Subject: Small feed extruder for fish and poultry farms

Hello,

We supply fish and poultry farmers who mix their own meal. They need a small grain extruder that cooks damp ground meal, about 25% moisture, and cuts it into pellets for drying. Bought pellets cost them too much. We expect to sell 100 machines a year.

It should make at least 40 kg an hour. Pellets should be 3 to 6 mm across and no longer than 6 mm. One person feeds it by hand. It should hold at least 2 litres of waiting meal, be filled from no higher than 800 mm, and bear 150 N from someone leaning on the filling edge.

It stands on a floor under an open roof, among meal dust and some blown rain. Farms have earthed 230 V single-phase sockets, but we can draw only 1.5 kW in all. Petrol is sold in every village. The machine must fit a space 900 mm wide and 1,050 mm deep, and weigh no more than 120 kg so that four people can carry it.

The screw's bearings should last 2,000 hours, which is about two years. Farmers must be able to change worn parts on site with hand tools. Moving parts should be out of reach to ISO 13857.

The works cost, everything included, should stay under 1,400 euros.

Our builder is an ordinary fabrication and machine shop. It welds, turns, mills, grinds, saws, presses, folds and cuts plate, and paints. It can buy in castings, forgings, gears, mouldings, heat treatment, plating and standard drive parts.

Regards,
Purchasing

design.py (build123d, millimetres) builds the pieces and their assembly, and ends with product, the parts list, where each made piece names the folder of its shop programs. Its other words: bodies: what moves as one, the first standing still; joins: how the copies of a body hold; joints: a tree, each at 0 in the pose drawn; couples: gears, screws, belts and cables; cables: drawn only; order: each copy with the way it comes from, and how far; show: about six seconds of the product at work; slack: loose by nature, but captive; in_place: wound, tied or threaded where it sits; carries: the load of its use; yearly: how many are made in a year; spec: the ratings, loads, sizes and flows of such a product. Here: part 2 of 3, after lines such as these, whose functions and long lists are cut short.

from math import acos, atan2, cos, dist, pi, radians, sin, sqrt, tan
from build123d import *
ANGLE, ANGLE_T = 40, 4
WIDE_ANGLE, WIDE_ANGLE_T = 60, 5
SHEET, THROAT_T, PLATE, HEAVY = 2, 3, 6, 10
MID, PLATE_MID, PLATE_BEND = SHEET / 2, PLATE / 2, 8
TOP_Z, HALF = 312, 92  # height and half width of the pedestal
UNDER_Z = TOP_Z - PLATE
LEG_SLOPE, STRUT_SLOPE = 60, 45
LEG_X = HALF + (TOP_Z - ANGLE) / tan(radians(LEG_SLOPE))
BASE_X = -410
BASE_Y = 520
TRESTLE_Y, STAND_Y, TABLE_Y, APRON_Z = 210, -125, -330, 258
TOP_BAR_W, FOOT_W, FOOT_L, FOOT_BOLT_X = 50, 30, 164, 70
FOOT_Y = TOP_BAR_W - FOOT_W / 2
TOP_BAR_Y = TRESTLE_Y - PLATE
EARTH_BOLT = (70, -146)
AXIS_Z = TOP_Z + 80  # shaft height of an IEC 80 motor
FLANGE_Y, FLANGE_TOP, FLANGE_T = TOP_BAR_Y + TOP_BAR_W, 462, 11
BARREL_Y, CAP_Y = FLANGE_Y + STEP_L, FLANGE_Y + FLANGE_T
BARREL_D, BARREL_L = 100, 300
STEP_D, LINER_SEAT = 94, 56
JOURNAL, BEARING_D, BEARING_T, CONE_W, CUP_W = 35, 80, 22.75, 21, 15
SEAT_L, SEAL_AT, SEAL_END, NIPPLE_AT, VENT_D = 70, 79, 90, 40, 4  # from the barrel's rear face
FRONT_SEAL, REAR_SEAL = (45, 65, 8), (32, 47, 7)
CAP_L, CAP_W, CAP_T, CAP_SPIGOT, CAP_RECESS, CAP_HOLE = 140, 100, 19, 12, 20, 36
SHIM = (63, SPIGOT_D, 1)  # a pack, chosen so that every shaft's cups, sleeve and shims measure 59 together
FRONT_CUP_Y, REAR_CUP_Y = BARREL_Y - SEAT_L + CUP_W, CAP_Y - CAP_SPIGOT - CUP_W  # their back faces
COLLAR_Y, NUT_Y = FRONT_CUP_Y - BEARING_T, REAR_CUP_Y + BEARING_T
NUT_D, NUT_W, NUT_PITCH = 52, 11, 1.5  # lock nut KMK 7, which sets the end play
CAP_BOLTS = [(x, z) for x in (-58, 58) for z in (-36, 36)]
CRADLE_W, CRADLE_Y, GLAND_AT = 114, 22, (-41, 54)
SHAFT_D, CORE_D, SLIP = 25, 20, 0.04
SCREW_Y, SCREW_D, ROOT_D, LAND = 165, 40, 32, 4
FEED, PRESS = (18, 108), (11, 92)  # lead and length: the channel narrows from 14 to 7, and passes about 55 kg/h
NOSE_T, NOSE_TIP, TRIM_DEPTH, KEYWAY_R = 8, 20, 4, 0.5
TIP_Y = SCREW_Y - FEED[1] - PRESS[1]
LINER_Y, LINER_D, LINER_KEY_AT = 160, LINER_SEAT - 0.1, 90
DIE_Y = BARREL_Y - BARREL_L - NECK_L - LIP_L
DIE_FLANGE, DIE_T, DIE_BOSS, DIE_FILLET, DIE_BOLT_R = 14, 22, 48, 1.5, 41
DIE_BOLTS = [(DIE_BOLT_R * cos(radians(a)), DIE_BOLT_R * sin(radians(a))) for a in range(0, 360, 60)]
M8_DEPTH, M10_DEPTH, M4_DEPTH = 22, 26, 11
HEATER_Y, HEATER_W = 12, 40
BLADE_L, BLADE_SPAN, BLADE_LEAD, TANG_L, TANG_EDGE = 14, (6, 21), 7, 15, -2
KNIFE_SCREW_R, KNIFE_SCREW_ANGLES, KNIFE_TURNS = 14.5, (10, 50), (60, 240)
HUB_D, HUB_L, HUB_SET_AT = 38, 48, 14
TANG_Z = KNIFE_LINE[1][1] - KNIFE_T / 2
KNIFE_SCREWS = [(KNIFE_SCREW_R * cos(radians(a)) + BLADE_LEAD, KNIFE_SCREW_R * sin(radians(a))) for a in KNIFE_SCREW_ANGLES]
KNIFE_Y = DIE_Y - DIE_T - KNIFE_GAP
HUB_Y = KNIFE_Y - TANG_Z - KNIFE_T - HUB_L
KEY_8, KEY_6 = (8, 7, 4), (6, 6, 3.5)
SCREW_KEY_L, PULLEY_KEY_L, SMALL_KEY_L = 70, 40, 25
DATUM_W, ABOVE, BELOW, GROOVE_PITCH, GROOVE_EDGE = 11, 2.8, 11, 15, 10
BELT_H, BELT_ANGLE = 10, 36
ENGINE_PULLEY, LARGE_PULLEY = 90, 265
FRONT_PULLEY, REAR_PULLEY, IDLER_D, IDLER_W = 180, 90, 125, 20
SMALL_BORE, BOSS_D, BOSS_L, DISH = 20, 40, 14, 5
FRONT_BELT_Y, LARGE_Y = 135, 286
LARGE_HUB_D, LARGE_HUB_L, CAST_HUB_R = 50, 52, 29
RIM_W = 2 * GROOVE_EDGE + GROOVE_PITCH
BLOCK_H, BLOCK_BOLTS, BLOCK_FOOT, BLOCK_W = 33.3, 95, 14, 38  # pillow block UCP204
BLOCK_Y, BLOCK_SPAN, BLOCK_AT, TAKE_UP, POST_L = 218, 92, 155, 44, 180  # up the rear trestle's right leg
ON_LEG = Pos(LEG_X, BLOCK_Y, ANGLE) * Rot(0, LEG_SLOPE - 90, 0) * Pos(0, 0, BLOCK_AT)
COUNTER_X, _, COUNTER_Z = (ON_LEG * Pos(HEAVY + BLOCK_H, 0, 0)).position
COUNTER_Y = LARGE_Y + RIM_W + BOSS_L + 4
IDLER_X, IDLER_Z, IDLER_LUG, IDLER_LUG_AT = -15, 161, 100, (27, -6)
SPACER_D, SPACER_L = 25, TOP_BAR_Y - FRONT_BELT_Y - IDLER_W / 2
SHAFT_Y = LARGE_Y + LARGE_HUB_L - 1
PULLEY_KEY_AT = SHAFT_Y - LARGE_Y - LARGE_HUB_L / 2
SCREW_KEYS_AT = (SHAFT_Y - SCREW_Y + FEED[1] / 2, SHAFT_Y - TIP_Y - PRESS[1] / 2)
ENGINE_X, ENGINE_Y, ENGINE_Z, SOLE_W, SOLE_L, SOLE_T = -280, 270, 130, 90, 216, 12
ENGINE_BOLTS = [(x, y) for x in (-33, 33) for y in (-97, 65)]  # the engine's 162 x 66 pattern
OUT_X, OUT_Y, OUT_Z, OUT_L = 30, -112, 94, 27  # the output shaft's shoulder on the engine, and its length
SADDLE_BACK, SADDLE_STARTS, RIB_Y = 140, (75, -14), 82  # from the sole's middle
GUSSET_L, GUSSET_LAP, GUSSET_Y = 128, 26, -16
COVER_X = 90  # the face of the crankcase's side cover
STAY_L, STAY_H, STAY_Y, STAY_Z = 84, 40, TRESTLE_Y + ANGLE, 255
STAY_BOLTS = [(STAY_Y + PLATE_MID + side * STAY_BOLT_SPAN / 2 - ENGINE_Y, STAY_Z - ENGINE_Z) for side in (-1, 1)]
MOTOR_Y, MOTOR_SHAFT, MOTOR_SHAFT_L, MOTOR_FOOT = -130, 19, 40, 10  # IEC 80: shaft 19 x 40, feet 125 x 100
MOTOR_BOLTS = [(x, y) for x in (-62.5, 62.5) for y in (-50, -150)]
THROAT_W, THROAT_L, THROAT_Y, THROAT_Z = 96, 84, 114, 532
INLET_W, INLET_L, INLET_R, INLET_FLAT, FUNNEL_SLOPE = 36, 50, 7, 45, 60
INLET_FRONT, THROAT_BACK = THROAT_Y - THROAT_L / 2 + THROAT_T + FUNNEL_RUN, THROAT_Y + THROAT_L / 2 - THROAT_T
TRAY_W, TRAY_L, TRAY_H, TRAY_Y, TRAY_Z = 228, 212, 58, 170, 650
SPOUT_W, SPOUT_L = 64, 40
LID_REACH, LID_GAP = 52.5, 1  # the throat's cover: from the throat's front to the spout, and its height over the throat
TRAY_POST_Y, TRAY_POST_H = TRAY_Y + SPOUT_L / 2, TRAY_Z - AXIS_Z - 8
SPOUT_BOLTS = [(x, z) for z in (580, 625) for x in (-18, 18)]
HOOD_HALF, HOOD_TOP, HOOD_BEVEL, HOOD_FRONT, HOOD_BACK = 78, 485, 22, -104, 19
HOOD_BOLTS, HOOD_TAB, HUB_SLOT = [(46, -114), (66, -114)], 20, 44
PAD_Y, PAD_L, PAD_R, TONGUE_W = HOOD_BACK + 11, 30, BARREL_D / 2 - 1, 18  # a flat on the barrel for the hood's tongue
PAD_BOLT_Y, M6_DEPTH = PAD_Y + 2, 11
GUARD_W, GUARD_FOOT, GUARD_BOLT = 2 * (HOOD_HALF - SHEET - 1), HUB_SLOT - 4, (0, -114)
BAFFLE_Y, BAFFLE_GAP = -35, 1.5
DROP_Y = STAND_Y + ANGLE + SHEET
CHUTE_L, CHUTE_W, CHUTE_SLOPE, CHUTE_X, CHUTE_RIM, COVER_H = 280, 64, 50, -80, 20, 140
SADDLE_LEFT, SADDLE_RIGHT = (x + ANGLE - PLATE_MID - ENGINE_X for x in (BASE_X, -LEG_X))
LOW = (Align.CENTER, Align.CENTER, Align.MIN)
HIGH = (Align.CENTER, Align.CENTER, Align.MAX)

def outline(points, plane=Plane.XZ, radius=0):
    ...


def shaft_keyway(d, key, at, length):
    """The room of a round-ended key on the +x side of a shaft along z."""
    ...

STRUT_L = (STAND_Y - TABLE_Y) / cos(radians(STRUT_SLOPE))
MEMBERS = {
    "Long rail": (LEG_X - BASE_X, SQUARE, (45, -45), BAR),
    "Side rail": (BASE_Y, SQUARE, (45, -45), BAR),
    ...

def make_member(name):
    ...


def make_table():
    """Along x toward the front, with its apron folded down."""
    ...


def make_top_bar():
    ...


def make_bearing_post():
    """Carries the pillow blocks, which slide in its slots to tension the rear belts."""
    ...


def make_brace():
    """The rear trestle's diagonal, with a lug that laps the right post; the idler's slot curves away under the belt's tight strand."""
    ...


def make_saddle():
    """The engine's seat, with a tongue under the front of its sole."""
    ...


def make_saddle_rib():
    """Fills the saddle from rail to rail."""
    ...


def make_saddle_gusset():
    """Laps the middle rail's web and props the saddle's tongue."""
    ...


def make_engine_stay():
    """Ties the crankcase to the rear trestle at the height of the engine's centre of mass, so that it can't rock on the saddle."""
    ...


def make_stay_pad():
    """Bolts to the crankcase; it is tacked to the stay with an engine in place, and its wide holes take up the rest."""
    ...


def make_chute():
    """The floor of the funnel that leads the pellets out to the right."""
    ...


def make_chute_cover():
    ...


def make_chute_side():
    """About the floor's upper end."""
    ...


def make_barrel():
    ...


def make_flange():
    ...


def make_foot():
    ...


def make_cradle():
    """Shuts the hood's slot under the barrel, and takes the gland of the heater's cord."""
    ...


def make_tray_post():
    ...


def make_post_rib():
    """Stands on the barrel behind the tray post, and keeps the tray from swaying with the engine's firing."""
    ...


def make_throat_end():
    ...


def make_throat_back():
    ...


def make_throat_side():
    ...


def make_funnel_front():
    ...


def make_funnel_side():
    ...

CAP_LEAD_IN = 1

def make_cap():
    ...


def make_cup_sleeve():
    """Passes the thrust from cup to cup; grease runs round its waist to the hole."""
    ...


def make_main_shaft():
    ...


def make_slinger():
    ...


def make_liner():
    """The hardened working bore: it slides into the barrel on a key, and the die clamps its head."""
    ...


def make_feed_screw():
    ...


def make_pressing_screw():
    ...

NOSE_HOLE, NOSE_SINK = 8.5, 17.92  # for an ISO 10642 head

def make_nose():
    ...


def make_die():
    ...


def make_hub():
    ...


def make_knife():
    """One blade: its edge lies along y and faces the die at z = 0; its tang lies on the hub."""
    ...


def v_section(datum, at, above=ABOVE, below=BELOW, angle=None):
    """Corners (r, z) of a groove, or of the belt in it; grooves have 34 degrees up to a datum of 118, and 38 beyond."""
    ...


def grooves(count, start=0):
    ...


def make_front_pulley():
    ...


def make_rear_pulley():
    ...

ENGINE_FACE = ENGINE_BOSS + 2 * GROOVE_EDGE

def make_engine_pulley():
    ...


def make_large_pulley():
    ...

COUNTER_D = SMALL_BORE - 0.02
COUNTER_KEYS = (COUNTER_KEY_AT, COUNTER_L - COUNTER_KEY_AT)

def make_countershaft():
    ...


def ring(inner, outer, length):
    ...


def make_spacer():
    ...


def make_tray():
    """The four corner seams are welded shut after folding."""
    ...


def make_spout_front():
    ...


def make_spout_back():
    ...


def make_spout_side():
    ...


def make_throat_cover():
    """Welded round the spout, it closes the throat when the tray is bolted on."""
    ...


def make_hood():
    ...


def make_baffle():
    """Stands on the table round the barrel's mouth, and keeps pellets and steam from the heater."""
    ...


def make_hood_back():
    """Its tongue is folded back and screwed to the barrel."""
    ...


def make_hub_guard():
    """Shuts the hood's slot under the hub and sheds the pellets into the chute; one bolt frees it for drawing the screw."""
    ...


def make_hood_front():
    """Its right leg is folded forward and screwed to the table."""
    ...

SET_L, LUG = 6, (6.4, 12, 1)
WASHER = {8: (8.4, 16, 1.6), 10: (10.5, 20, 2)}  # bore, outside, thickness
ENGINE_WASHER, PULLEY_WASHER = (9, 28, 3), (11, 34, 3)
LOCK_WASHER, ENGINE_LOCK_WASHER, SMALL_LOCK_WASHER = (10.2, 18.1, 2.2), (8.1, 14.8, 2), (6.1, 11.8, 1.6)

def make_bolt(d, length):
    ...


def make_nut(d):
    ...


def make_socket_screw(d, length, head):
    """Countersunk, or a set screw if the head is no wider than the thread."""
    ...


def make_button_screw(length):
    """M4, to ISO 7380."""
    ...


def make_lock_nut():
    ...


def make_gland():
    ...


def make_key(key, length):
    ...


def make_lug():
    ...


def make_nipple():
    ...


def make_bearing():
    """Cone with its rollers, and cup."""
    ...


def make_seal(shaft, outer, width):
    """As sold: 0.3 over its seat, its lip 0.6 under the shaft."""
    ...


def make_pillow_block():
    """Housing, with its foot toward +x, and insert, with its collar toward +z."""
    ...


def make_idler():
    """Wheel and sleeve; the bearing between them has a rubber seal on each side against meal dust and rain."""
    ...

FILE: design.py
def make_belt(wheels):
    """Runs anticlockwise round wheels (x, y, datum radius); a negative radius presses on its back."""
    touch = []
    for (x0, y0, r0), (x1, y1, r1) in zip(wheels, wheels[1:] + wheels[:1]):
        a = atan2(y1 - y0, x1 - x0) - acos((r0 - r1) / dist((x0, y0), (x1, y1)))
        touch += [Vector(x0 + r0 * cos(a), y0 + r0 * sin(a)), Vector(x1 + r1 * cos(a), y1 + r1 * sin(a))]
    with BuildLine() as path:
        for k in range(0, len(touch), 2):
            run = Line(touch[k], touch[k + 1])
            TangentArc(touch[k + 1], touch[(k + 2) % len(touch)], tangent=run % 1)
    way = (touch[1] - touch[0]).normalized()
    with BuildPart() as belt:  # without its cogs
        sweep(outline(v_section(0, 0, ABOVE, BELT_H - ABOVE, BELT_ANGLE), Plane(touch[0], x_dir=(way.Y, -way.X, 0), z_dir=-way)), path.wire())
    return belt.part


def make_heater():
    """Band and closed terminal box."""
    with BuildPart() as terminals:
        with PolarLocations(BARREL_D / 2 + 13, 1, 225):
            Box(18, 26, HEATER_W, align=LOW)
    with BuildPart() as heater:
        Cylinder(BARREL_D / 2 + 4, HEATER_W, align=LOW)
        with PolarLocations(BARREL_D / 2 + 1, 1, 225):
            Box(6, 26, HEATER_W, align=LOW)
        with PolarLocations(BARREL_D / 2 + 6, 1, 315):
            Box(12, 16, HEATER_W, align=LOW)  # clamp
        Hole(BARREL_D / 2)
    return heater.part, terminals.part


def make_plug():
    """Pins along -y, 19 apart, to CEE 7/7."""
    with BuildPart() as plug:
        extrude(outline([(-18, -22), (18, -22), (18, 8), (8, 22), (-8, 22), (-18, 8)], Plane.XY, 6), 9, both=True)
        fillet(plug.edges().filter_by(Plane.XY), 4)
        with Locations((0, 4, 9)):
            Hole(3, 1.5)
        with Locations(Plane.XZ.offset(22)):
            Cylinder(18, 17, align=HIGH)
            with GridLocations(0, 36, 1, 2):
                Box(4, 4, 17, align=HIGH, mode=Mode.SUBTRACT)
        with Locations(Plane.XZ.offset(22)), GridLocations(19, 0, 2, 1):
            Cylinder(2.4, 19, align=LOW)
    return plug.part


def rounded_block(x, y, z, corner, edge):
    """Between the given pairs of x, y and z, with upright corners and top edges rounded."""
    with BuildPart() as block:
        extrude(outline([(x[0], y[0]), (x[1], y[0]), (x[1], y[1]), (x[0], y[1])], Plane.XY.offset(z[0]), corner), z[1] - z[0])
        if edge:
            fillet(block.edges().group_by(Axis.Z)[-1], edge)
    return block.part


def pan_head(d):
    """The head of a screw or rivet on a bought unit."""
    with BuildPart() as head:
        Cylinder(d / 2, 0.4 * d, align=LOW)
        fillet(head.edges().sort_by(Axis.Z)[-1], d / 4)
        if d > 4:
            with Locations((0, 0, 0.4 * d)), PolarLocations(0, 2, angular_range=180):
                Box(d / 2, d / 8, d / 4, mode=Mode.SUBTRACT)
    return head.part


def make_engine():
    """The outside of the engine, about the middle of its sole."""
    output = Plane.XZ.offset(-OUT_Y).shift_origin((OUT_X, OUT_Y, OUT_Z))
    filler = Pos(44, -82, 28) * Rot(0, 68, 0)
    recesses = [rounded_block((x - 15, x + 15), (y - 15, y + 70), (SOLE_T, 52), 8, 0) for x, y in ENGINE_BOLTS if y > 0]  # for the rear bolts
    with BuildPart() as tank:
        with BuildSketch(Plane.XY.offset(257)) as seam, Locations((3, -36)):
            RectangleRounded(238, 212, 46)
        extrude(seam.sketch, 66, taper=8)
        extrude(seam.sketch, -57, taper=7)
        fillet(tank.edges().group_by(Axis.Z)[-1], 26)
        fillet(tank.edges().group_by(Axis.Z)[0], 20)
        add(rounded_block((-122, 128), (-148, 76), (255.5, 258.5), 52, 0))
        add(rounded_block((-44, 74), (-72, 36), (314, 327), 24, 5))
        add(rounded_block((84, 140), (-84, 4), (318, 334), 14, 0), mode=Mode.SUBTRACT)  # dent beside the crown
        with Locations((2, -28, 327)):
            Cylinder(32, 6, align=LOW)
    with BuildPart() as cap:
        with BuildSketch(Plane.XY.offset(333)), Locations((2, -28)):
            Circle(41)
            with PolarLocations(54, 10):
                Circle(16, mode=Mode.SUBTRACT)
        extrude(amount=12)
        with Locations((2, -28, 345)):
            Hole(25, 1.5)
    with BuildPart() as shroud:
        extrude(outline([(-88, 4), (50, 4), (150, 150), (150, 200), (-88, 200)], Plane.YZ.offset(-28), 26), -68)
        fillet(shroud.edges().group_by(Axis.X)[0], 8)
        Box(SOLE_W, SOLE_L, 2 * SOLE_T, mode=Mode.SUBTRACT)
        add(recesses, mode=Mode.SUBTRACT)
    with BuildPart() as starter:
        revolve(outline([(84, 0), (84, 4), (80, 4), (70, 35), (60, 42), (0, 42), (0, 39), (59, 39), (67, 33), (77, 0)]), Axis.Z)
        for k, length in enumerate((34, 32, 30, 28)):
            with Locations((0, 0, 9 + 7 * k)), PolarLocations(74, 9, 0):
                Box(24, length, 3, mode=Mode.SUBTRACT)
        with PolarLocations(76, 3, 60):
            Cylinder(8, 24, align=LOW)
        with Locations((0, 0, 24)), PolarLocations(76, 3, 60):
            add(make_bolt(6, 6))
    starter_at = Pos(-96, -4, 100) * Rot(0, -90, 0)
    with BuildPart() as grip:
        with Locations(Pos(-160, 18, 158) * Rot(0, 28, 0)):
            Box(22, 24, 58)
        fillet(grip.edges(), 9)
        with Locations((-158, 18, 146)):
            Cylinder(8, 20, rotation=(0, 90, 0), align=LOW)
    with BuildPart() as switch:
        with Locations(Plane.XZ.offset(88)), Locations((-54, 122)):
            Cylinder(14, 8, align=LOW)
            Box(26, 7, 15, rotation=(0, 0, 30), align=LOW)
    with BuildPart() as cleaner:
        add(rounded_block((-134, -22), (84, 206), (262, 322), 20, 12))
        add(rounded_block((-136, -20), (82, 208), (262, 267), 22, 1.5))  # rim
    with BuildPart() as cleaner_base:
        add(rounded_block((-132, -24), (86, 204), (240, 262), 20, 0))
    with BuildPart() as wing_nut:
        with Locations((-83, 162, 322)):
            Cone(27, 22, 4, align=LOW)
            Cylinder(7, 12, align=LOW)
            Box(6, 26, 18, align=LOW)
    with BuildPart() as carburettor:
        add(rounded_block((-134, -60), (92, 190), (200, 240), 14, 0))
        add(rounded_block((-138, -96), (92, 180), (155, 200), 14, 0))
        for z in (174, 190):
            with Locations((-122, 86, z)):
                Box(24, 16, 5)  # choke and fuel levers
    with BuildPart() as muffler:
        add(rounded_block((46, 164), (112, 236), (205, 311), 14, 10))
        with Locations((105, 174, 311)):
            with GridLocations(9, 104, 10, 2):
                Box(4, 20, 12, mode=Mode.SUBTRACT)
            with GridLocations(98, 9, 2, 9):
                Box(20, 4, 12, mode=Mode.SUBTRACT)
        with Locations((105, 174, 311)):
            Torus(17, 2)  # embossed ring
        with Locations((105, 112, 264)), Locations([(0, 0, z) for z in (-24, -12, 0, 12, 24)]):
            Box(84, 6, 4, mode=Mode.SUBTRACT)
        with Locations(Pos(158, 190, 294) * Rot(0, 112, 0)):
            Cylinder(13, 58, align=LOW)
    with BuildPart() as crankcase:
        add(rounded_block((-SOLE_W / 2, SOLE_W / 2), (-SOLE_L / 2, SOLE_L / 2), (0, SOLE_T), 10, 0))
        extrude(outline([(-85, 2), (85, 2), (85, 180), (-85, 180)], Plane.YZ.offset(-28), 24), 78)
        extrude(outline([(-88, 56), (88, 56), (88, 180), (-88, 180)], Plane.YZ.offset(50), 30), COVER_X - 50)
        with Locations((-14, -70, 170), (76, -70, 170)):
            Cylinder(12, 30, align=LOW)  # the tank's lugs
        with Locations(Plane.YZ.offset(34)), Locations((-80, 160)):
            Cylinder(14, 112)
            Cylinder(18, 22)
            Cylinder(6, 68, align=LOW)
        with Locations([Plane.YZ.offset(COVER_X).location * Pos(y, z) for y in (-72, 0, 72) for z in (72, 164)]):
            add(make_bolt(8, 8))  # the side cover's bolts
        with Locations(Plane.YZ.offset(COVER_X)), Locations(STAY_BOLTS):
            Hole(4, M8_DEPTH)  # the cover's M8 holes for equipment
        with Locations([(x, -86, 150) for x in (-10, 14, 58, 78)]):
            Box(4, 14, 56)  # ribs
        with Locations(Pos(20, 70, 130) * Rot(-65, 0, 0)):
            Box(76, 70, 150, align=LOW)  # cylinder and head
            with Locations([(0, 0, z) for z in range(30, 120, 12)]):
                Box(94, 88, 4)
        with Locations((70, 170, 180)):
            Cylinder(14, 25, align=LOW)  # exhaust flange
        with Locations(output):
            Cylinder(36, 30, align=HIGH)  # the output, which lies square to the starter on this engine
            with Locations((0, 0, -8)), PolarLocations(40, 4, 45):
                Cylinder(7, 22, align=HIGH)
            Cylinder(12.53, 60, align=HIGH, mode=Mode.SUBTRACT)
            with Locations((0, 0, -20)):
                Cylinder(18.03, 10.06, mode=Mode.SUBTRACT)
        with Locations(filler):
            Cylinder(10.5, 50, align=LOW)  # the oil filler's neck
        with Locations(Plane.XZ.offset(SOLE_L / 2)), Locations((OUT_X - 14, SOLE_T / 2)):
            Cylinder(5.5, 10)  # drain plug
        with Locations([(x, y, SOLE_T) for x, y in ENGINE_BOLTS]):
            Cylinder(5, SOLE_T, align=HIGH, mode=Mode.SUBTRACT)
        add(recesses, mode=Mode.SUBTRACT)
    with BuildPart() as dipstick:
        with Locations(filler * Pos(0, 0, 50)):
            Cylinder(10, 6, align=LOW)
            Box(18, 5, 18, align=LOW)
    with BuildPart() as shaft:
        revolve(outline([(0, -58), (12.5, -58), (12.5, -25), (18, -25), (18, -15), (12.5, -15), (12.5, 0), (COUNTER_D / 2, 0), (COUNTER_D / 2, OUT_L), (0, OUT_L)]), Axis.Z)
        add(shaft_keyway(SMALL_BORE, KEY_6, OUT_L / 2, SMALL_KEY_L), mode=Mode.SUBTRACT)
        with Locations((0, 0, OUT_L)):
            Hole(4, 26)
    parts = dict(tank=tank, cap=cap, shroud=shroud, grip=grip, switch=switch, cleaner=cleaner, cleaner_base=cleaner_base,
                 wing_nut=wing_nut, carburettor=carburettor, muffler=muffler, dipstick=dipstick, shaft=shaft)
    return {name: part.part for name, part in parts.items()} | dict(crankcase=crankcase.part - muffler.part - tank.part, starter=starter_at * starter.part)

def make_motor():
    """The outside of the motor: its shaft's shoulder at z = 0, its feet toward -y."""
    shell, cowl, length, foot = 66, 77, 260, TOP_Z - AXIS_Z
    with BuildPart() as cover:  # over the capacitor
        with BuildSketch(Plane.XY.offset(50)) as section:
            Polygon((-26, 56), (26, 56), (26, 112), (-26, 112), align=None)
            fillet(section.vertices().group_by(Axis.Y)[-1], 22)
        extrude(amount=102)
        fillet(cover.faces().filter_by(Plane.XY).edges(), 5)
    with BuildPart() as motor:
        revolve(outline([(0, 0), (28, 0), (34, 8), (60, 14), (shell + 2, 24), (shell + 2, 38), (shell, 38), (shell, 184), (0, 184)]), Axis.Z)
        with BuildSketch(Plane.XZ) as hood:
            Polygon((0, 172), (cowl, 172), (cowl, length), (0, length), align=None)
            fillet(hood.vertices().group_by(Axis.X)[-1].sort_by(Axis.Y)[-1], 22)
            Polygon((0, 184), (cowl - 2, 184), (cowl - 2, length - 20), (cowl - 20, length - 2), (0, length - 2), align=None, mode=Mode.SUBTRACT)
        revolve()
        with BuildSketch(Plane.XY.offset(length)):
            Circle(4)
            with PolarLocations(0, 16):
                Polygon((17, -1.2), (50, -6.5), (50, 6.5), (17, 1.2), align=None)
            with PolarLocations(49.5, 16):
                Circle(6.5)
        extrude(amount=-4, mode=Mode.SUBTRACT)
        add(cover.part)
        revolve(Rot(0, 0, 62) * outline([(shell, 46), (shell + 1.5, 46), (shell + 1.5, 158), (shell, 158)]), Axis.Z, 56)  # the cover's flange
        with Locations((0, 0, 38)), PolarLocations(shell, 20, 9):
            Box(8, 4, 44, align=LOW)  # ribs
        add(Pos(0, cowl - 0.5, 180) * Rot(-90, 0, 0) * pan_head(11))  # the cowl's screw
        with Locations((68, foot + MOTOR_FOOT, 100)):
            Sphere(4)  # earth terminal
        with Locations((0, foot, 100)):
            Box(156, MOTOR_FOOT, 130, align=(Align.CENTER, Align.MIN, Align.CENTER))
            Box(84, 30, 120, align=(Align.CENTER, Align.MIN, Align.CENTER))
        with Locations(Plane.XZ.offset(-foot)), Locations([(x, -y) for x, y in MOTOR_BOLTS]):
            Hole(5, MOTOR_FOOT)
        Cylinder(10.03, 190, align=LOW, mode=Mode.SUBTRACT)
        with Locations((0, 0, 90)):
            Cylinder(30.03, 40.06, mode=Mode.SUBTRACT)
    with BuildPart() as box:
        add(Rot(0, -90, 0) * rounded_block((98, 156), (-30, 14), (50, 104), 8, 5))
        add([Pos(-104, y, z) * Rot(0, -90, 0) * pan_head(7) for y, z in ((-20, 146), (4, 108))])  # the lid's screws
        with Locations((-90, -30, 122)):
            Cylinder(8, 10, rotation=(90, 0, 0), align=LOW)  # cable gland
        Cylinder(shell, length, align=LOW, mode=Mode.SUBTRACT)
    with BuildPart() as plate:
        revolve(Rot(0, 0, 120) * outline([(shell, 92), (shell + 0.8, 92), (shell + 0.8, 150), (shell, 150)]), Axis.Z, 28)
        add([Rot(0, 0, 134) * Pos(shell + 0.7, 0, z) * Rot(0, 90, 0) * pan_head(3) for z in (95, 147)])  # rivets
    with BuildPart() as shaft:
        seat = (MOTOR_SHAFT - 0.02) / 2
        revolve(outline([(0, -MOTOR_SHAFT_L), (seat, -MOTOR_SHAFT_L), (seat, 0), (10, 0), (10, 70), (30, 70), (30, 110), (10, 110), (10, 225), (0, 225)]), Axis.Z)
        add(shaft_keyway(MOTOR_SHAFT, KEY_6, -MOTOR_SHAFT_L / 2, SMALL_KEY_L), mode=Mode.SUBTRACT)
    with BuildPart() as fan, Locations((0, 0, 225)):
        Cylinder(58, 3, align=LOW)
        Cylinder(12, 24, align=LOW)
        with PolarLocations(32, 8):
            Box(44, 2, 22, align=LOW)
    with BuildPart() as switch:  # stop and start buttons on the capacitor's housing
        with Locations((0, 91, 152)):
            Box(30, 18, 2, align=LOW)
        with Locations((6, 91, 154)):
            Cylinder(8, 8, align=LOW)
        with Locations((-9, 91, 154)):
            Cylinder(4.5, 3, align=LOW)
    return dict(body=motor.part, box=box.part, plate=plate.part, shaft=shaft.part, fan=fan.part, switch=switch.part)


# ---- Places
def forward(x, y, z):
    """The piece's z points to the front, its y up."""
    return Pos(x, y, z) * Rot(90, 0, 0)


def backward(x, y, z):
    return Pos(x, y, z) * Rot(-90, 0, 0)


def lying(x, y, heading):
    return Pos(x, y, ANGLE) * Rot(0, 0, heading) * Rot(-90, 0, 0)


def standing(x, y, turn):
    return Pos(x, y, ANGLE) * Rot(0, 0, turn) * Rot(0, -90, 0)


def along_y(y, z, x=0):
    """The piece's x points to the front, its y to the right."""
    return Pos(x, y, z) * Rot(0, 0, -90)


RIGHT, LEFT, DOWN = Rot(0, 90, 0), Rot(0, -90, 0), Rot(180, 0, 0)
ENGINE_AT = Pos(ENGINE_X, ENGINE_Y, ENGINE_Z)
OUTPUT = (ENGINE_X + OUT_X, ENGINE_Y + OUT_Y, ENGINE_Z + OUT_Z)

BLOCKS_AT = [ON_LEG * at(HEAVY + BLOCK_H, side * BLOCK_SPAN / 2, 0) * Rot(0, 0, 180) for at, side in ((backward, -1), (forward, 1))]
BEARINGS_AT = [backward(0, COLLAR_Y, AXIS_Z), forward(0, NUT_Y, AXIS_Z)]
BLADES_AT = [forward(0, KNIFE_Y, AXIS_Z) * Rot(0, 0, turn) * Pos(-BLADE_LEAD, 0, 0) for turn in KNIFE_TURNS]
FUNNEL_AT = Pos(0, (INLET_FRONT + THROAT_BACK) / 2, AXIS_Z + INLET_FLAT + SHEET * cos(radians(FUNNEL_SLOPE)))
CHUTE_AT = Pos(CHUTE_X, DROP_Y + CHUTE_W / 2, UNDER_Z)
FRONT_WHEELS = [(OUTPUT[0], OUTPUT[2], ENGINE_PULLEY / 2), (IDLER_X, IDLER_Z, -IDLER_D / 2 - ABOVE), (COUNTER_X, COUNTER_Z, FRONT_PULLEY / 2)]
REAR_WHEELS = [(0, AXIS_Z, LARGE_PULLEY / 2), (COUNTER_X, COUNTER_Z, REAR_PULLEY / 2)]
MOTOR_PLUG_AT = Pos(-114, -334, 332) * Rot(0, 0, 8) * Rot(28, -40, 0)
HEATER_PLUG_AT = Pos(-272, 84, 18) * Rot(0, 0, -30)
HOOD_BOLTS_AT = [*(Pos(x, y, TOP_Z + SHEET) for x, y in HOOD_BOLTS), Pos(0, PAD_BOLT_Y, AXIS_Z + PAD_R + SHEET), Pos(*GUARD_BOLT, TOP_Z + SHEET)]
EARTH_BOLT_AT = Pos(*EARTH_BOLT, TOP_Z + LUG[2])

# Through bolts: where the head bears, and the thickness that it clamps
FOOT_BOLTS_AT = [(Pos(x, y + FOOT_Y, UNDER_Z) * DOWN, 2 * PLATE) for y in (0, TOP_BAR_Y) for x in (-FOOT_BOLT_X, FOOT_BOLT_X)]
ENGINE_BOLTS_AT = [(ENGINE_AT * Pos(x, y, SOLE_T), SOLE_T + PLATE) for x, y in ENGINE_BOLTS]
MOTOR_BOLTS_AT = [(Pos(x, MOTOR_Y + y, UNDER_Z) * DOWN, PLATE + MOTOR_FOOT) for x, y in MOTOR_BOLTS]
BLOCK_BOLTS_AT = [(ON_LEG * Pos(0, y * BLOCK_SPAN / 2, z * BLOCK_BOLTS / 2) * LEFT, HEAVY + BLOCK_FOOT) for y in (-1, 1) for z in (-1, 1)]
STAY_BOLTS_AT = [ENGINE_AT * Pos(COVER_X + HEAVY, y, z) * RIGHT for y, z in STAY_BOLTS]
IDLER_BOLT_AT = (forward(IDLER_X, FRONT_BELT_Y - IDLER_W / 2, IDLER_Z), IDLER_W + SPACER_L + PLATE)
M8_TAILS = [at * Pos(0, 0, -grip) * DOWN for at, grip in FOOT_BOLTS_AT + ENGINE_BOLTS_AT + MOTOR_BOLTS_AT]
M10_TAILS = [at * Pos(0, 0, -grip) * DOWN for at, grip in [*BLOCK_BOLTS_AT, IDLER_BOLT_AT]]

if __name__ == "__main__":
    member = {name: make_member(name) for name in MEMBERS}
    engine, motor = make_engine(), make_motor()
    (cone, cup), (block, insert), (idler, sleeve), (heater, terminals) = make_bearing(), make_pillow_block(), make_idler(), make_heater()
    foot, throat_side, funnel_side, spout_side, chute_side = make_foot(), make_throat_side(), make_funnel_side(), make_spout_side(), make_chute_side()
    knife, knife_screw, short_key, plug = make_knife(), make_button_screw(8), make_key(KEY_8, PULLEY_KEY_L), make_plug()
    m6_short, m6, m8_short, m8_long, m10 = make_bolt(6, 12), make_bolt(6, 16), make_bolt(8, 25), make_bolt(8, 30), make_bolt(10, 40)
    set_screw, small_key, rear_belt = make_socket_screw(6, SET_L, 6), make_key(KEY_6, SMALL_KEY_L), make_belt(REAR_WHEELS)
    trestles = [Pos(), Pos(0, TRESTLE_Y + ANGLE, 0) * Rot(0, 0, 180)]
    strut_at = Plane((ANGLE - HALF, STAND_Y, APRON_Z + TABLE_Y - STAND_Y), x_dir=(0, -1, tan(radians(STRUT_SLOPE))), z_dir=(-1, 0, 0)).location
    shaft_at, counter_at, output_at = forward(0, SHAFT_Y, AXIS_Z), forward(COUNTER_X, COUNTER_Y, COUNTER_Z), forward(*OUTPUT)
    motor_at, hub_at, spout_at = forward(0, MOTOR_Y, AXIS_Z), backward(0, HUB_Y, AXIS_Z), along_y(TRAY_Y, TRAY_Z)
    front_at, rear_at = forward(COUNTER_X, FRONT_BELT_Y + GROOVE_EDGE, COUNTER_Z), backward(COUNTER_X, LARGE_Y, COUNTER_Z)
    end_at, liner_at = backward(0, LARGE_Y + LARGE_HUB_L, AXIS_Z), forward(0, LINER_Y, AXIS_Z)
    locks_at = [output_at * Pos(0, 0, ENGINE_FACE - DISH + ENGINE_WASHER[2]), *(at * Pos(0, 0, WASHER[8][2]) for at in STAY_BOLTS_AT)]
    funnel_sides = [Rot(0, 0, 90) * Pos(0, INLET_W / 2) * Rot(FUNNEL_SLOPE, 0, 0) * Pos(0, 0, -SHEET), Rot(0, 0, 90) * Pos(0, -INLET_W / 2) * Rot(180 - FUNNEL_SLOPE, 0, 0)]
    key_8, key_6, motor_key = SHAFT_D / 2 - KEY_8[2], SMALL_BORE / 2 - KEY_6[2], MOTOR_SHAFT / 2 - KEY_6[2]
    assembly = Compound(children=[
        *[at * member["Long rail"] for at in (lying(BASE_X, 0, 0), lying(LEG_X, BASE_Y, 180))],  # Long rail
        *[at * member["Side rail"] for at in (lying(BASE_X, BASE_Y, 270), lying(LEG_X, 0, 90))],  # Side rail
        *[at * member["Middle rail"] for at in (lying(-LEG_X, BASE_Y - ANGLE, 270), lying(-HALF, BASE_Y - ANGLE, 270), lying(HALF, ANGLE, 90))],  # Middle rail
        lying(-HALF, 0, 270) * member["Left stand rail"],  # Left stand rail-1
        lying(HALF, STAND_Y, 90) * member["Right stand rail"],  # Right stand rail-1
        lying(-HALF, STAND_Y, 0) * member["Front stand rail"],  # Front stand rail-1
        *[at * member["Post"] for at in (standing(ANGLE - HALF, 0, 0), standing(HALF - ANGLE, 0, -90), standing(-HALF, TRESTLE_Y, -90), standing(HALF, TRESTLE_Y, 0))],  # Post
        *[at * member["Stand post"] for at in (standing(WIDE_ANGLE - HALF, STAND_Y, 0), Pos(HALF - WIDE_ANGLE, STAND_Y, UNDER_Z) * RIGHT)],  # Stand post
        *[at * Pos(-LEG_X, 0, ANGLE) * Rot(0, -LEG_SLOPE, 0) * Rot(-90, 0, 0) * member["Left leg"] for at in trestles],  # Left leg
        *[at * Pos(LEG_X, 0, ANGLE) * Rot(0, LEG_SLOPE - 180, 0) * member["Right leg"] for at in trestles],  # Right leg
        *[at * member["Strut"] for at in (strut_at, strut_at * Pos(STRUT_L, 0, 2 * (ANGLE - HALF)) * Rot(0, 180, 0))],  # Strut
        along_y(0, TOP_Z) * make_table(),  # Table-1
        Pos(0, TOP_BAR_Y, UNDER_Z) * make_top_bar(),  # Top bar-1
        ON_LEG * Plane.YZ.location * make_bearing_post(),  # Bearing post-1
        forward(0, TRESTLE_Y, 0) * make_brace(),  # Brace-1
        ENGINE_AT * make_saddle(),  # Engine saddle-1
        ENGINE_AT * forward(SADDLE_LEFT + PLATE_MID, RIB_Y + PLATE, ANGLE - ENGINE_Z) * make_saddle_rib(),  # Saddle rib-1
        Plane.YZ.location * Pos(ENGINE_Y + GUSSET_Y, ENGINE_Z - PLATE, -LEG_X - PLATE) * make_saddle_gusset(),  # Saddle gusset-1
        forward(ENGINE_X + COVER_X + HEAVY + STAY_L / 2, STAY_Y + PLATE, STAY_Z + STAY_H / 2) * make_engine_stay(),  # Engine stay-1
        Plane.YZ.location * Pos(STAY_Y + PLATE_MID, STAY_Z, ENGINE_X + COVER_X) * make_stay_pad(),  # Stay pad-1
        CHUTE_AT * Rot(0, CHUTE_SLOPE, 0) * Rot(0, 0, 90) * Pos(0, 0, -SHEET) * make_chute(),  # Chute-1
        *[CHUTE_AT * forward(0, y, 0) * chute_side for y in (-CHUTE_W / 2, CHUTE_W / 2 + SHEET)],  # Chute side
        CHUTE_AT * Plane.YZ.offset(HOOD_HALF - SHEET - CHUTE_X).location * make_chute_cover(),  # Chute cover-1
        forward(0, BAFFLE_Y + THROAT_T, TOP_Z) * make_baffle(),  # Baffle-1
        forward(0, BARREL_Y, AXIS_Z) * make_barrel(),  # Barrel-1
        forward(0, CAP_Y, AXIS_Z) * make_flange(),  # Flange-1
        *[Pos(0, y + FOOT_Y, TOP_Z) * foot for y in (0, TOP_BAR_Y)],  # Barrel foot
        backward(0, CRADLE_Y, AXIS_Z) * make_cradle(),  # Cradle-1
        backward(0, CRADLE_Y + HEAVY, AXIS_Z) * Pos(*GLAND_AT) * make_gland(),  # Cord gland-1
        forward(0, TRAY_POST_Y + PLATE, AXIS_Z) * make_tray_post(),  # Tray post-1
        Plane.YZ.location * Pos(TRAY_POST_Y + PLATE, AXIS_Z + BARREL_D / 2, -HEAVY / 2) * make_post_rib(),  # Post rib-1
        forward(0, THROAT_Y + THROAT_T - THROAT_L / 2, AXIS_Z) * make_throat_end(),  # Throat end-1
        forward(0, THROAT_BACK + THROAT_T, AXIS_Z) * make_throat_back(),  # Throat back-1
        FUNNEL_AT * Pos(0, (INLET_FRONT - THROAT_BACK) / 2) * Rot(180 - FUNNEL_SLOPE, 0, 0) * make_funnel_front(),  # Funnel front-1
        *[FUNNEL_AT * at * funnel_side for at in funnel_sides],  # Funnel side
        *[Plane.YZ.location * Pos(THROAT_Y, THROAT_Z, x) * throat_side for x in (-THROAT_W / 2, THROAT_W / 2 - THROAT_T)],  # Throat side
        forward(0, CAP_Y, AXIS_Z) * make_cap(),  # Bearing cap-1
        shaft_at * make_main_shaft(),  # Main shaft-1
        *[at * cone for at in BEARINGS_AT],  # Bearing cone
        *[at * cup for at in BEARINGS_AT],  # Bearing cup
        backward(0, FRONT_CUP_Y, AXIS_Z) * make_cup_sleeve(),  # Cup sleeve-1
        forward(0, REAR_CUP_Y, AXIS_Z) * ring(*SHIM),  # Bearing shim-1
        backward(0, NUT_Y, AXIS_Z) * make_lock_nut(),  # Lock nut-1
        backward(0, BARREL_Y - SEAL_END, AXIS_Z) * make_seal(*FRONT_SEAL),  # Front seal-1
        backward(0, CAP_Y - CAP_SPIGOT + CAP_RECESS + CAP_LEAD_IN, AXIS_Z) * make_seal(*REAR_SEAL),  # Rear seal-1
        backward(0, SCREW_Y, AXIS_Z) * make_slinger(),  # Slinger-1
        liner_at * make_liner(),  # Liner-1
        liner_at * Pos(LINER_SEAT / 2 - KEY_8[2], 0, LINER_KEY_AT) * short_key,  # Liner key-1
        Pos(BARREL_D / 2, BARREL_Y - NIPPLE_AT, AXIS_Z) * RIGHT * make_nipple(),  # Grease nipple-1
        forward(0, SCREW_Y, AXIS_Z) * make_feed_screw(),  # Feed screw-1
        forward(0, SCREW_Y - FEED[1], AXIS_Z) * make_pressing_screw(),  # Pressing screw-1
        forward(0, TIP_Y, AXIS_Z) * make_nose(),  # Nose cone-1
        forward(0, TIP_Y - NOSE_T, AXIS_Z) * make_socket_screw(8, 25, NOSE_SINK),  # Nose bolt-1
        *[shaft_at * Pos(CORE_D / 2 - KEY_6[2], 0, at) * make_key(KEY_6, SCREW_KEY_L) for at in SCREW_KEYS_AT],  # Long key

        shaft_at * Pos(key_8, 0, PULLEY_KEY_AT) * short_key,  # Pulley key-1
        forward(0, DIE_Y, AXIS_Z) * make_die(),  # Die-1
        forward(0, HEATER_Y, AXIS_Z) * heater,  # Heater-1
        forward(0, HEATER_Y, AXIS_Z) * terminals,  # Terminal block-1
        backward(0, LARGE_Y, AXIS_Z) * make_large_pulley(),  # Large pulley-1
        end_at * ring(*PULLEY_WASHER),  # Pulley washer-1
        end_at * Pos(0, 0, PULLEY_WASHER[2]) * ring(*LOCK_WASHER),  # Lock washer-1
        end_at * Pos(0, 0, PULLEY_WASHER[2] + LOCK_WASHER[2]) * make_bolt(10, 25),  # Pulley bolt-1
        counter_at * make_countershaft(),  # Countershaft-1
        *[at * block for at in BLOCKS_AT],  # Pillow block
        *[at * insert for at in BLOCKS_AT],  # Block insert
        front_at * make_front_pulley(),  # Front pulley-1
        rear_at * make_rear_pulley(),  # Rear pulley-1
        output_at * make_engine_pulley(),  # Engine pulley-1
        output_at * Pos(0, 0, ENGINE_FACE - DISH) * ring(*ENGINE_WASHER),  # Engine washer-1
        forward(IDLER_X, FRONT_BELT_Y, IDLER_Z) * idler,  # Idler-1
        forward(IDLER_X, FRONT_BELT_Y, IDLER_Z) * sleeve,  # Idler sleeve-1
        forward(IDLER_X, TOP_BAR_Y, IDLER_Z) * make_spacer(),  # Spacer-1
        forward(0, FRONT_BELT_Y, 0) * make_belt(FRONT_WHEELS),  # Front belt-1
        *[forward(0, y, 0) * rear_belt for y in grooves(2, LARGE_Y)],  # Rear belt
        *[counter_at * Pos(key_6, 0, at) * small_key for at in COUNTER_KEYS],  # Small key
        output_at * Pos(key_6, 0, OUT_L / 2) * small_key,  # Small key-3
        motor_at * Pos(motor_key, 0, -MOTOR_SHAFT_L / 2) * small_key,  # Small key-4
        *[at * Pos(key_6 + KEY_6[1] + SET_L, 0, width + BOSS_L / 2) * RIGHT * set_screw for at, width in ((rear_at, RIM_W), (front_at, 2 * GROOVE_EDGE))],  # Set screw
        *[at * Pos(-COUNTER_D / 2 - SET_L, 0, 14) * LEFT * set_screw for at in BLOCKS_AT],  # Set screw
        hub_at * Pos(motor_key + KEY_6[1] + SET_L, 0, HUB_SET_AT) * RIGHT * set_screw,  # Set screw-5
        hub_at * make_hub(),  # Knife hub-1
        *[at * knife for at in BLADES_AT],  # Knife
        *[at * Pos(x, y, TANG_Z) * DOWN * knife_screw for at in BLADES_AT for x, y in KNIFE_SCREWS],  # Knife screw
        Pos(0, HOOD_FRONT, TOP_Z) * make_hood(),  # Hood-1
        along_y(HOOD_FRONT, TOP_Z) * make_hood_front(),  # Hood front-1
        along_y(HOOD_BACK, TOP_Z) * make_hood_back(),  # Hood back-1

        along_y(HOOD_FRONT, TOP_Z) * make_hub_guard(),  # Hub guard-1
        Pos(0, TRAY_Y, TRAY_Z) * make_tray(),  # Tray-1
        spout_at * make_spout_front(),  # Spout front-1
        spout_at * make_spout_back(),  # Spout back-1
        *[spout_at * forward(0, y, 0) * spout_side for y in (SHEET - SPOUT_W / 2, SPOUT_W / 2)],  # Spout side
        Pos(0, THROAT_Y, THROAT_Z + LID_GAP) * make_throat_cover(),  # Throat cover-1
        ENGINE_AT * engine["crankcase"],  # Engine-1
        ENGINE_AT * engine["tank"],  # Engine tank-1
        ENGINE_AT * engine["cap"],  # Engine tank cap-1
        ENGINE_AT * engine["shroud"],  # Engine shroud-1
        ENGINE_AT * engine["starter"],  # Engine starter-1
        ENGINE_AT * engine["grip"],  # Engine starter grip-1
        ENGINE_AT * engine["switch"],  # Engine stop knob-1
        ENGINE_AT * engine["cleaner"],  # Engine air cleaner-1
        ENGINE_AT * engine["cleaner_base"],  # Engine cleaner base-1
        ENGINE_AT * engine["wing_nut"],  # Engine cleaner cap-1
        ENGINE_AT * engine["carburettor"],  # Engine carburettor-1
        ENGINE_AT * engine["muffler"],  # Engine muffler-1
        ENGINE_AT * engine["dipstick"],  # Engine dipstick-1
        output_at * engine["shaft"],  # Engine shaft-1
        motor_at * motor["body"],  # Motor-1
        motor_at * motor["box"],  # Motor terminal box-1
        motor_at * motor["plate"],  # Motor rating plate-1
        motor_at * motor["switch"],  # Motor stop switch-1
        motor_at * motor["shaft"],  # Motor shaft-1
        motor_at * motor["fan"],  # Motor fan-1
        *[at * plug for at in (MOTOR_PLUG_AT, HEATER_PLUG_AT)],  # Plug
        *[at * m8_short for at, _ in FOOT_BOLTS_AT],  # Foot bolt
        *[forward(x, FLANGE_Y, AXIS_Z + z) * m8_short for x, z in CAP_BOLTS],  # Cap bolt
        *[at * ring(*ENGINE_LOCK_WASHER) for at in locks_at],  # Engine lock washer
        locks_at[0] * Pos(0, 0, ENGINE_LOCK_WASHER[2]) * m8_short,  # Engine pulley bolt-1
        *[at * Pos(0, 0, ENGINE_LOCK_WASHER[2]) * m8_long for at in locks_at[1:]],  # Stay bolt
        *[at * m8_long for at, _ in ENGINE_BOLTS_AT + MOTOR_BOLTS_AT],  # Mounting bolt
        *[forward(x, DIE_Y - DIE_FLANGE, AXIS_Z + z) * make_bolt(8, 40) for x, z in DIE_BOLTS],  # Die bolt
        *[at * m10 for at, _ in BLOCK_BOLTS_AT],  # Block bolt
        IDLER_BOLT_AT[0] * make_bolt(10, 100),  # Idler bolt-1
        Pos(*EARTH_BOLT, TOP_Z) * make_lug(),  # Earth lug-1
        *[at * ring(*SMALL_LOCK_WASHER) for at in (*HOOD_BOLTS_AT, EARTH_BOLT_AT)],  # Small lock washer
        *[at * Pos(0, 0, SMALL_LOCK_WASHER[2]) * m6_short for at in HOOD_BOLTS_AT],  # Hood bolt
        EARTH_BOLT_AT * Pos(0, 0, SMALL_LOCK_WASHER[2]) * m6_short,  # Earth bolt-1
        *[backward(x, TRAY_POST_Y + PLATE, z) * m6 for x, z in SPOUT_BOLTS],  # Spout bolt
        *[forward(x, TRAY_POST_Y - SHEET, z) * make_nut(6) for x, z in SPOUT_BOLTS],  # Nut M6
        *[at * ring(*WASHER[8]) for at in M8_TAILS + STAY_BOLTS_AT],  # Washer M8
        *[at * Pos(0, 0, WASHER[8][2]) * make_nut(8) for at in M8_TAILS],  # Nut M8
        *[at * ring(*WASHER[10]) for at in M10_TAILS],  # Washer M10
        *[at * Pos(0, 0, WASHER[10][2]) * make_nut(10) for at in M10_TAILS],  # Nut M10
    ])


# ---- The product
def copies(name, first, last=None):
    """copies("Nut", 4) is Nut-1 to Nut-4, copies("Nut", 5, 8) is Nut-5 to Nut-8."""
    return [f"{name}-{k}" for k in (range(first, last + 1) if last else range(1, first + 1))]


def made(material, finish, *names):
    return {name: {"folder": name.lower().replace(" ", "_"), "material": material, "finish": finish} for name in names}


def unit(bought, parts):
    return {name: {"bought": bought, "finish": finish, "material": material, "grams": grams} for name, (finish, material, grams) in parts.items()}


def thread(d, pitch, start, end, male=False):
    return {"male": male, "d": d, "pitch": pitch, "from": start, "to": end}


def welds(piece, *others):
    return [[piece, other, "weld"] for other in others]


def put(way, travel, *names):
    return {"put": list(names), "from": way, "travel": travel}


def round_corner(first, then, *names):
    return {"put": list(names), "path": [first, then]}


def each(way, travel, *names):
    return [put(way, travel, name) for name in names]


def hinge(name, at):
    return {"name": name, "type": "hinge", "on": "frame", "moves": name, "at": at, "axis": [0, -1, 0]}


def cord(d, finish, points, end="frame"):
    ways = [Vector(b) - Vector(a) for a, b in zip(points[:1] + points, points[1:] + points[-1:])]
    bodies = ["frame"] * (len(points) - 1) + [end]
    return {"d": d, "finish": finish, "through": [[body, list(point), list(way.normalized())] for body, point, way in zip(bodies, points, ways)]}


TEAL, WHITE, BLUE, BLACK = "#00aecd paint", "#eef1f5 paint", "#0a62a8 paint", "#1c1e22 plastic"  # the barrel's paint bears heat
UP, UNDER, FRONT, BACK, EAST, WEST = [0, 0, 1], [0, 0, -1], [0, -1, 0], [0, 1, 0], [1, 0, 0], [-1, 0, 0]
OFF_LEG = [sin(radians(LEG_SLOPE)), 0, cos(radians(LEG_SLOPE))]
ENGINE = unit("petrol engine 4.8 kW, 20 mm keyed shaft at 3600 rpm", {
    "Engine": ("aluminium", "aluminium", 9500), "Engine tank": (WHITE, "steel", 1300), "Engine tank cap": (BLACK, "PA6", 80), "Engine shroud": (WHITE, "steel", 3200),
    "Engine starter": ("chrome", "steel", 600), "Engine starter grip": (BLACK, "rubber", 30), "Engine stop knob": ("#e8433c plastic", "PA6", 20),
    "Engine air cleaner": (BLACK, "PA6", 250), "Engine cleaner base": ("#9aa0a8 plastic", "PA6", 120), "Engine cleaner cap": ("zinc steel", "steel", 30),
    "Engine carburettor": ("#1c1e22 paint", "aluminium", 450), "Engine muffler": ("#1c1e22 paint", "steel", 1300), "Engine dipstick": ("#d08a50 plastic", "PA6", 15), "Engine shaft": ("steel", "steel", 300)})
MOTOR = unit("single-phase motor IEC 80 B3, 230 V 550 W 1400 rpm, with capacitor, splash-proof stop switch with no-volt release, hand-reset thermal cut-out, cable gland and earth terminal", {
    "Motor": (BLUE, "steel", 8000), "Motor terminal box": ("aluminium", "aluminium", 150), "Motor rating plate": ("brass", "brass", 10),
    "Motor stop switch": ("#e8433c plastic", "PA6", 4),
    "Motor shaft": ("steel", "steel", 1400), "Motor fan": ("white plastic", "PP", 60)})
ENGINE["Engine"]["threads"] = [thread(8, 1.25, [COVER_X, y, z], [COVER_X - M8_DEPTH, y, z]) for y, z in STAY_BOLTS]
ENGINE["Engine shaft"]["threads"] = [thread(8, 1.25, [0, 0, OUT_L], [0, 0, OUT_L - 26])]
BLOCK = unit("pillow block UCP204", {"Pillow block": ("#3d5a50 paint", "cast iron", 500), "Block insert": ("steel", "bearing steel", 160)})
BLOCK["Block insert"]["threads"] = [thread(6, 1, [-14.8, 0, 14], [-10, 0, 14])]
STANDARD = {  # hexagon bolts are of grade 8.8; cap bolts, engine pulley bolt, set screws and knife screws get thread locker
    "Foot bolt": "ISO4017 M8x25", "Cap bolt": "ISO4017 M8x25", "Engine pulley bolt": "ISO4017 M8x25", "Mounting bolt": "ISO4017 M8x30", "Die bolt": "ISO4017 M8x40",
    "Block bolt": "ISO4017 M10x40", "Idler bolt": "ISO4017 M10x100", "Pulley bolt": "ISO4017 M10x25", "Spout bolt": "ISO4017 M6x16", "Set screw": "ISO4026 M6x6",
    "Nose bolt": "ISO10642 M8x25", "Knife screw": "ISO7380 M4x8", "Nut M6": "ISO7040 M6", "Nut M8": "ISO7040 M8", "Nut M10": "ISO7040 M10",
    "Hood bolt": "ISO4017 M6x12", "Earth bolt": "ISO4017 M6x12", "Stay bolt": "ISO4017 M8x30", "Washer M8": "ISO7089 M8", "Washer M10": "ISO7089 M10"}

MOTOR_PLUG, HEATER_PLUG = (tuple((at * Pos(0, 22, 0)).position) for at in (MOTOR_PLUG_AT, HEATER_PLUG_AT))
COIL = [(-48, -340, 320), (6, -342, 310), (62, -318, 340), (76, -272, 405), (56, -200, 442), (0, -172, 463),
        (-54, -194, 448), (-92, -218, 412), (-109, -252, 364), (-90, -298, 332)]
MOTOR_CORD = [(-90, -252, 352), (-88, -268, 336), *COIL, *[(1.08 * x, y + 7, z) for x, y, z in COIL[:-1]], (-112, -284, 346), MOTOR_PLUG]
HEATER_CORD = [*[(GLAND_AT[0], y, AXIS_Z - GLAND_AT[1]) for y in (HEATER_Y, 36, 56)], (-48, 91, 327), (-72, 102, 294), (-124, 91, 238), (-166, 94, 180),
               (-186, 96, 114), (-200, 98, 66), (-232, 100, 50), (-260, 100, 72), (-258, 100, 112), (-226, 94, 150), (-192, 84, 170), (-162, 84, 146),
               (-172, 98, 112), (-209, 107, 114), (-241, 102, 149), (-252, 100, 190), (-221, 85, 210), (-197, 73, 182), (-217, 76, 130), (-245, 66, 86),
               (-230, 64, 49), (-192, 71, 54), (-186, 81, 95), (-207, 107, 124), (-240, 123, 98), (-250, 123, 52), (-255, 113, 29),
               HEATER_PLUG]  # its loops have a radius of three diameters or more
EARTH_WIRE = [(68, MOTOR_Y - 104, 324), (78, -236, 330), (86, -205, 330), (82, -174, 319), (EARTH_BOLT[0], EARTH_BOLT[1] - 16, TOP_Z + 2.5)]
STOP_WIRES = [[tuple((ENGINE_AT * Pos(point)).position) for point in wire]
              for wire in ([(-54, -92, 108), (-52, -94, 90), (-38, -92, 84), (-22, -85, 84)], [(-46, -92, 133), (-34, -94, 146), (-34, -92, 166), (-20, -81, 180)])]
DIE_BAR = 154

product = {
    "name": "Feed pellet extruder",
    "yearly": 100,
    "pieces": {
        **made("mild steel S235", TEAL, *MEMBERS, "Table", "Top bar", "Bearing post", "Brace", "Engine saddle", "Saddle rib", "Saddle gusset",
               "Engine stay", "Stay pad", "Baffle", "Barrel foot", "Cradle", "Tray post", "Post rib", "Throat end", "Throat back", "Throat side"),
        **made("structural steel S355", TEAL, "Barrel", "Flange", "Bearing cap"),
        **made("structural steel S355", "steel", "Cup sleeve"),
        **made("steel DC01", TEAL, "Chute", "Chute side", "Chute cover", "Funnel front", "Funnel side", "Hood", "Hood front", "Hood back", "Hub guard"),
        **made("steel DC01", WHITE, "Tray", "Spout front", "Spout back", "Spout side", "Throat cover"),
        **made("steel C45", "steel", "Main shaft", "Countershaft", "Nose cone"),
        **made("steel C45", "zinc steel", "Knife hub", "Spacer"),
        **made("alloy steel 42CrMo4", "steel", "Liner", "Feed screw", "Pressing screw", "Die"),
        **made("stainless steel 304", "stainless steel", "Slinger"),
        **made("spring steel", "steel", "Knife"),
        **made("aluminium 6061-T6", "aluminium", "Engine pulley", "Front pulley"),
        **made("cast iron", "#34322f paint", "Large pulley", "Rear pulley"),
        **{name: {"bought": size} for name, size in STANDARD.items()},
        **ENGINE, **MOTOR, **BLOCK,
        **unit("tapered roller bearing 31307, 35 x 80 x 22.75", {"Bearing cone": ("steel", "bearing steel", 330), "Bearing cup": ("steel", "bearing steel", 190)}),
        **unit("shim rings DIN 988 63 x 80, 0.1 to 1 thick", {"Bearing shim": ("steel", "steel", 15)}),
        **unit("flat idler pulley 125 x 18 with sealed 2RS ball bearing, bore 10", {"Idler": ("zinc steel", "steel", 480), "Idler sleeve": ("steel", "steel", 30)}),
        **unit("shaft seal 45 x 65 x 8 FKM", {"Front seal": ("black rubber", "rubber FKM", 25)}),
        **unit("shaft seal 32 x 47 x 7 FKM", {"Rear seal": ("black rubber", "rubber FKM", 15)}),
        **unit("cogged wedge belt XPA 1382", {"Front belt": ("black rubber", "rubber", 155)}),
        **unit("cogged wedge belt XPA 1157", {"Rear belt": ("black rubber", "rubber", 125)}),
        **unit("parallel key DIN 6885 A 6x6x70", {"Long key": ("steel", "steel", 20)}),
        **unit("parallel key DIN 6885 A 8x7x40", {"Pulley key": ("steel", "steel", 17)}),
        **unit("parallel key 8x7x40, DIN 6885 A", {"Liner key": ("steel", "steel", 17)}),
        **unit("parallel key DIN 6885 A 6x6x25", {"Small key": ("steel", "steel", 7)}),
        **unit("large washer DIN 440 M10", {"Pulley washer": ("zinc steel", "steel", 19)}),
        **unit("spring lock washer DIN 127 M10", {"Lock washer": ("zinc steel", "spring steel", 3)}),
        **unit("spring lock washer DIN 127 M8", {"Engine lock washer": ("zinc steel", "spring steel", 2)}),
        **unit("spring lock washer DIN 127 M6", {"Small lock washer": ("zinc steel", "spring steel", 1)}),
        **unit("large washer DIN 440 M8", {"Engine washer": ("zinc steel", "steel", 13)}),
        **unit("clamp-on band heater 100 x 40, 230 V 450 W, with thermostat, thermal fuse, sealed terminal box, earth terminal, cord grip and silicone cord",
               {"Heater": ("stainless steel", "stainless steel 304", 300), "Terminal block": ("white ceramic", "ceramic", 40)}),
        **unit("crimp ring terminal M6", {"Earth lug": ("brass", "brass", 2)}),
        **unit("earthed mains plug CEE 7/7, 230 V 16 A", {"Plug": ("white plastic", "PVC", 40)}),
        "Lock nut": {"bought": "self-locking bearing nut KMK 7, M35 x 1.5", "finish": "steel", "material": "steel", "grams": 80,
                     "threads": [thread(JOURNAL, NUT_PITCH, [0, 0, 0], [0, 0, NUT_W])]},
        "Cord gland": {"bought": "cable gland M12 x 1.5, brass with silicone insert, 180 C", "finish": "brass", "material": "brass", "grams": 14,
                       "threads": [thread(12, 1.5, [0, 0, 0], [0, 0, -8], True)]},
        "Grease nipple": {"bought": "grease nipple DIN 71412 M6", "finish": "zinc steel", "material": "steel", "grams": 5,
                          "threads": [thread(6, 1, [0, 0, 0], [0, 0, -6], True)]},
    },
    "bodies": {
        "frame": [],
        "engine": ["Engine shaft-1", "Small key-3", "Engine pulley-1", "Engine washer-1", "Engine lock washer-1", "Engine pulley bolt-1"],
        "idler": ["Idler-1"],
        "countershaft": ["Countershaft-1", "Front pulley-1", "Rear pulley-1", *copies("Block insert", 2), *copies("Small key", 2), *copies("Set screw", 4)],
        "screw": ["Main shaft-1", "Lock nut-1", "Slinger-1", "Feed screw-1", "Pressing screw-1", "Nose cone-1", "Nose bolt-1", "Pulley key-1", "Large pulley-1",
                  "Pulley washer-1", "Lock washer-1", "Pulley bolt-1", *copies("Long key", 2), *copies("Bearing cone", 2)],
        "knife": ["Motor shaft-1", "Motor fan-1", "Small key-4", "Knife hub-1", "Set screw-5", *copies("Knife", 2), *copies("Knife screw", 4)],
        "plug": ["Plug-1"],
    },
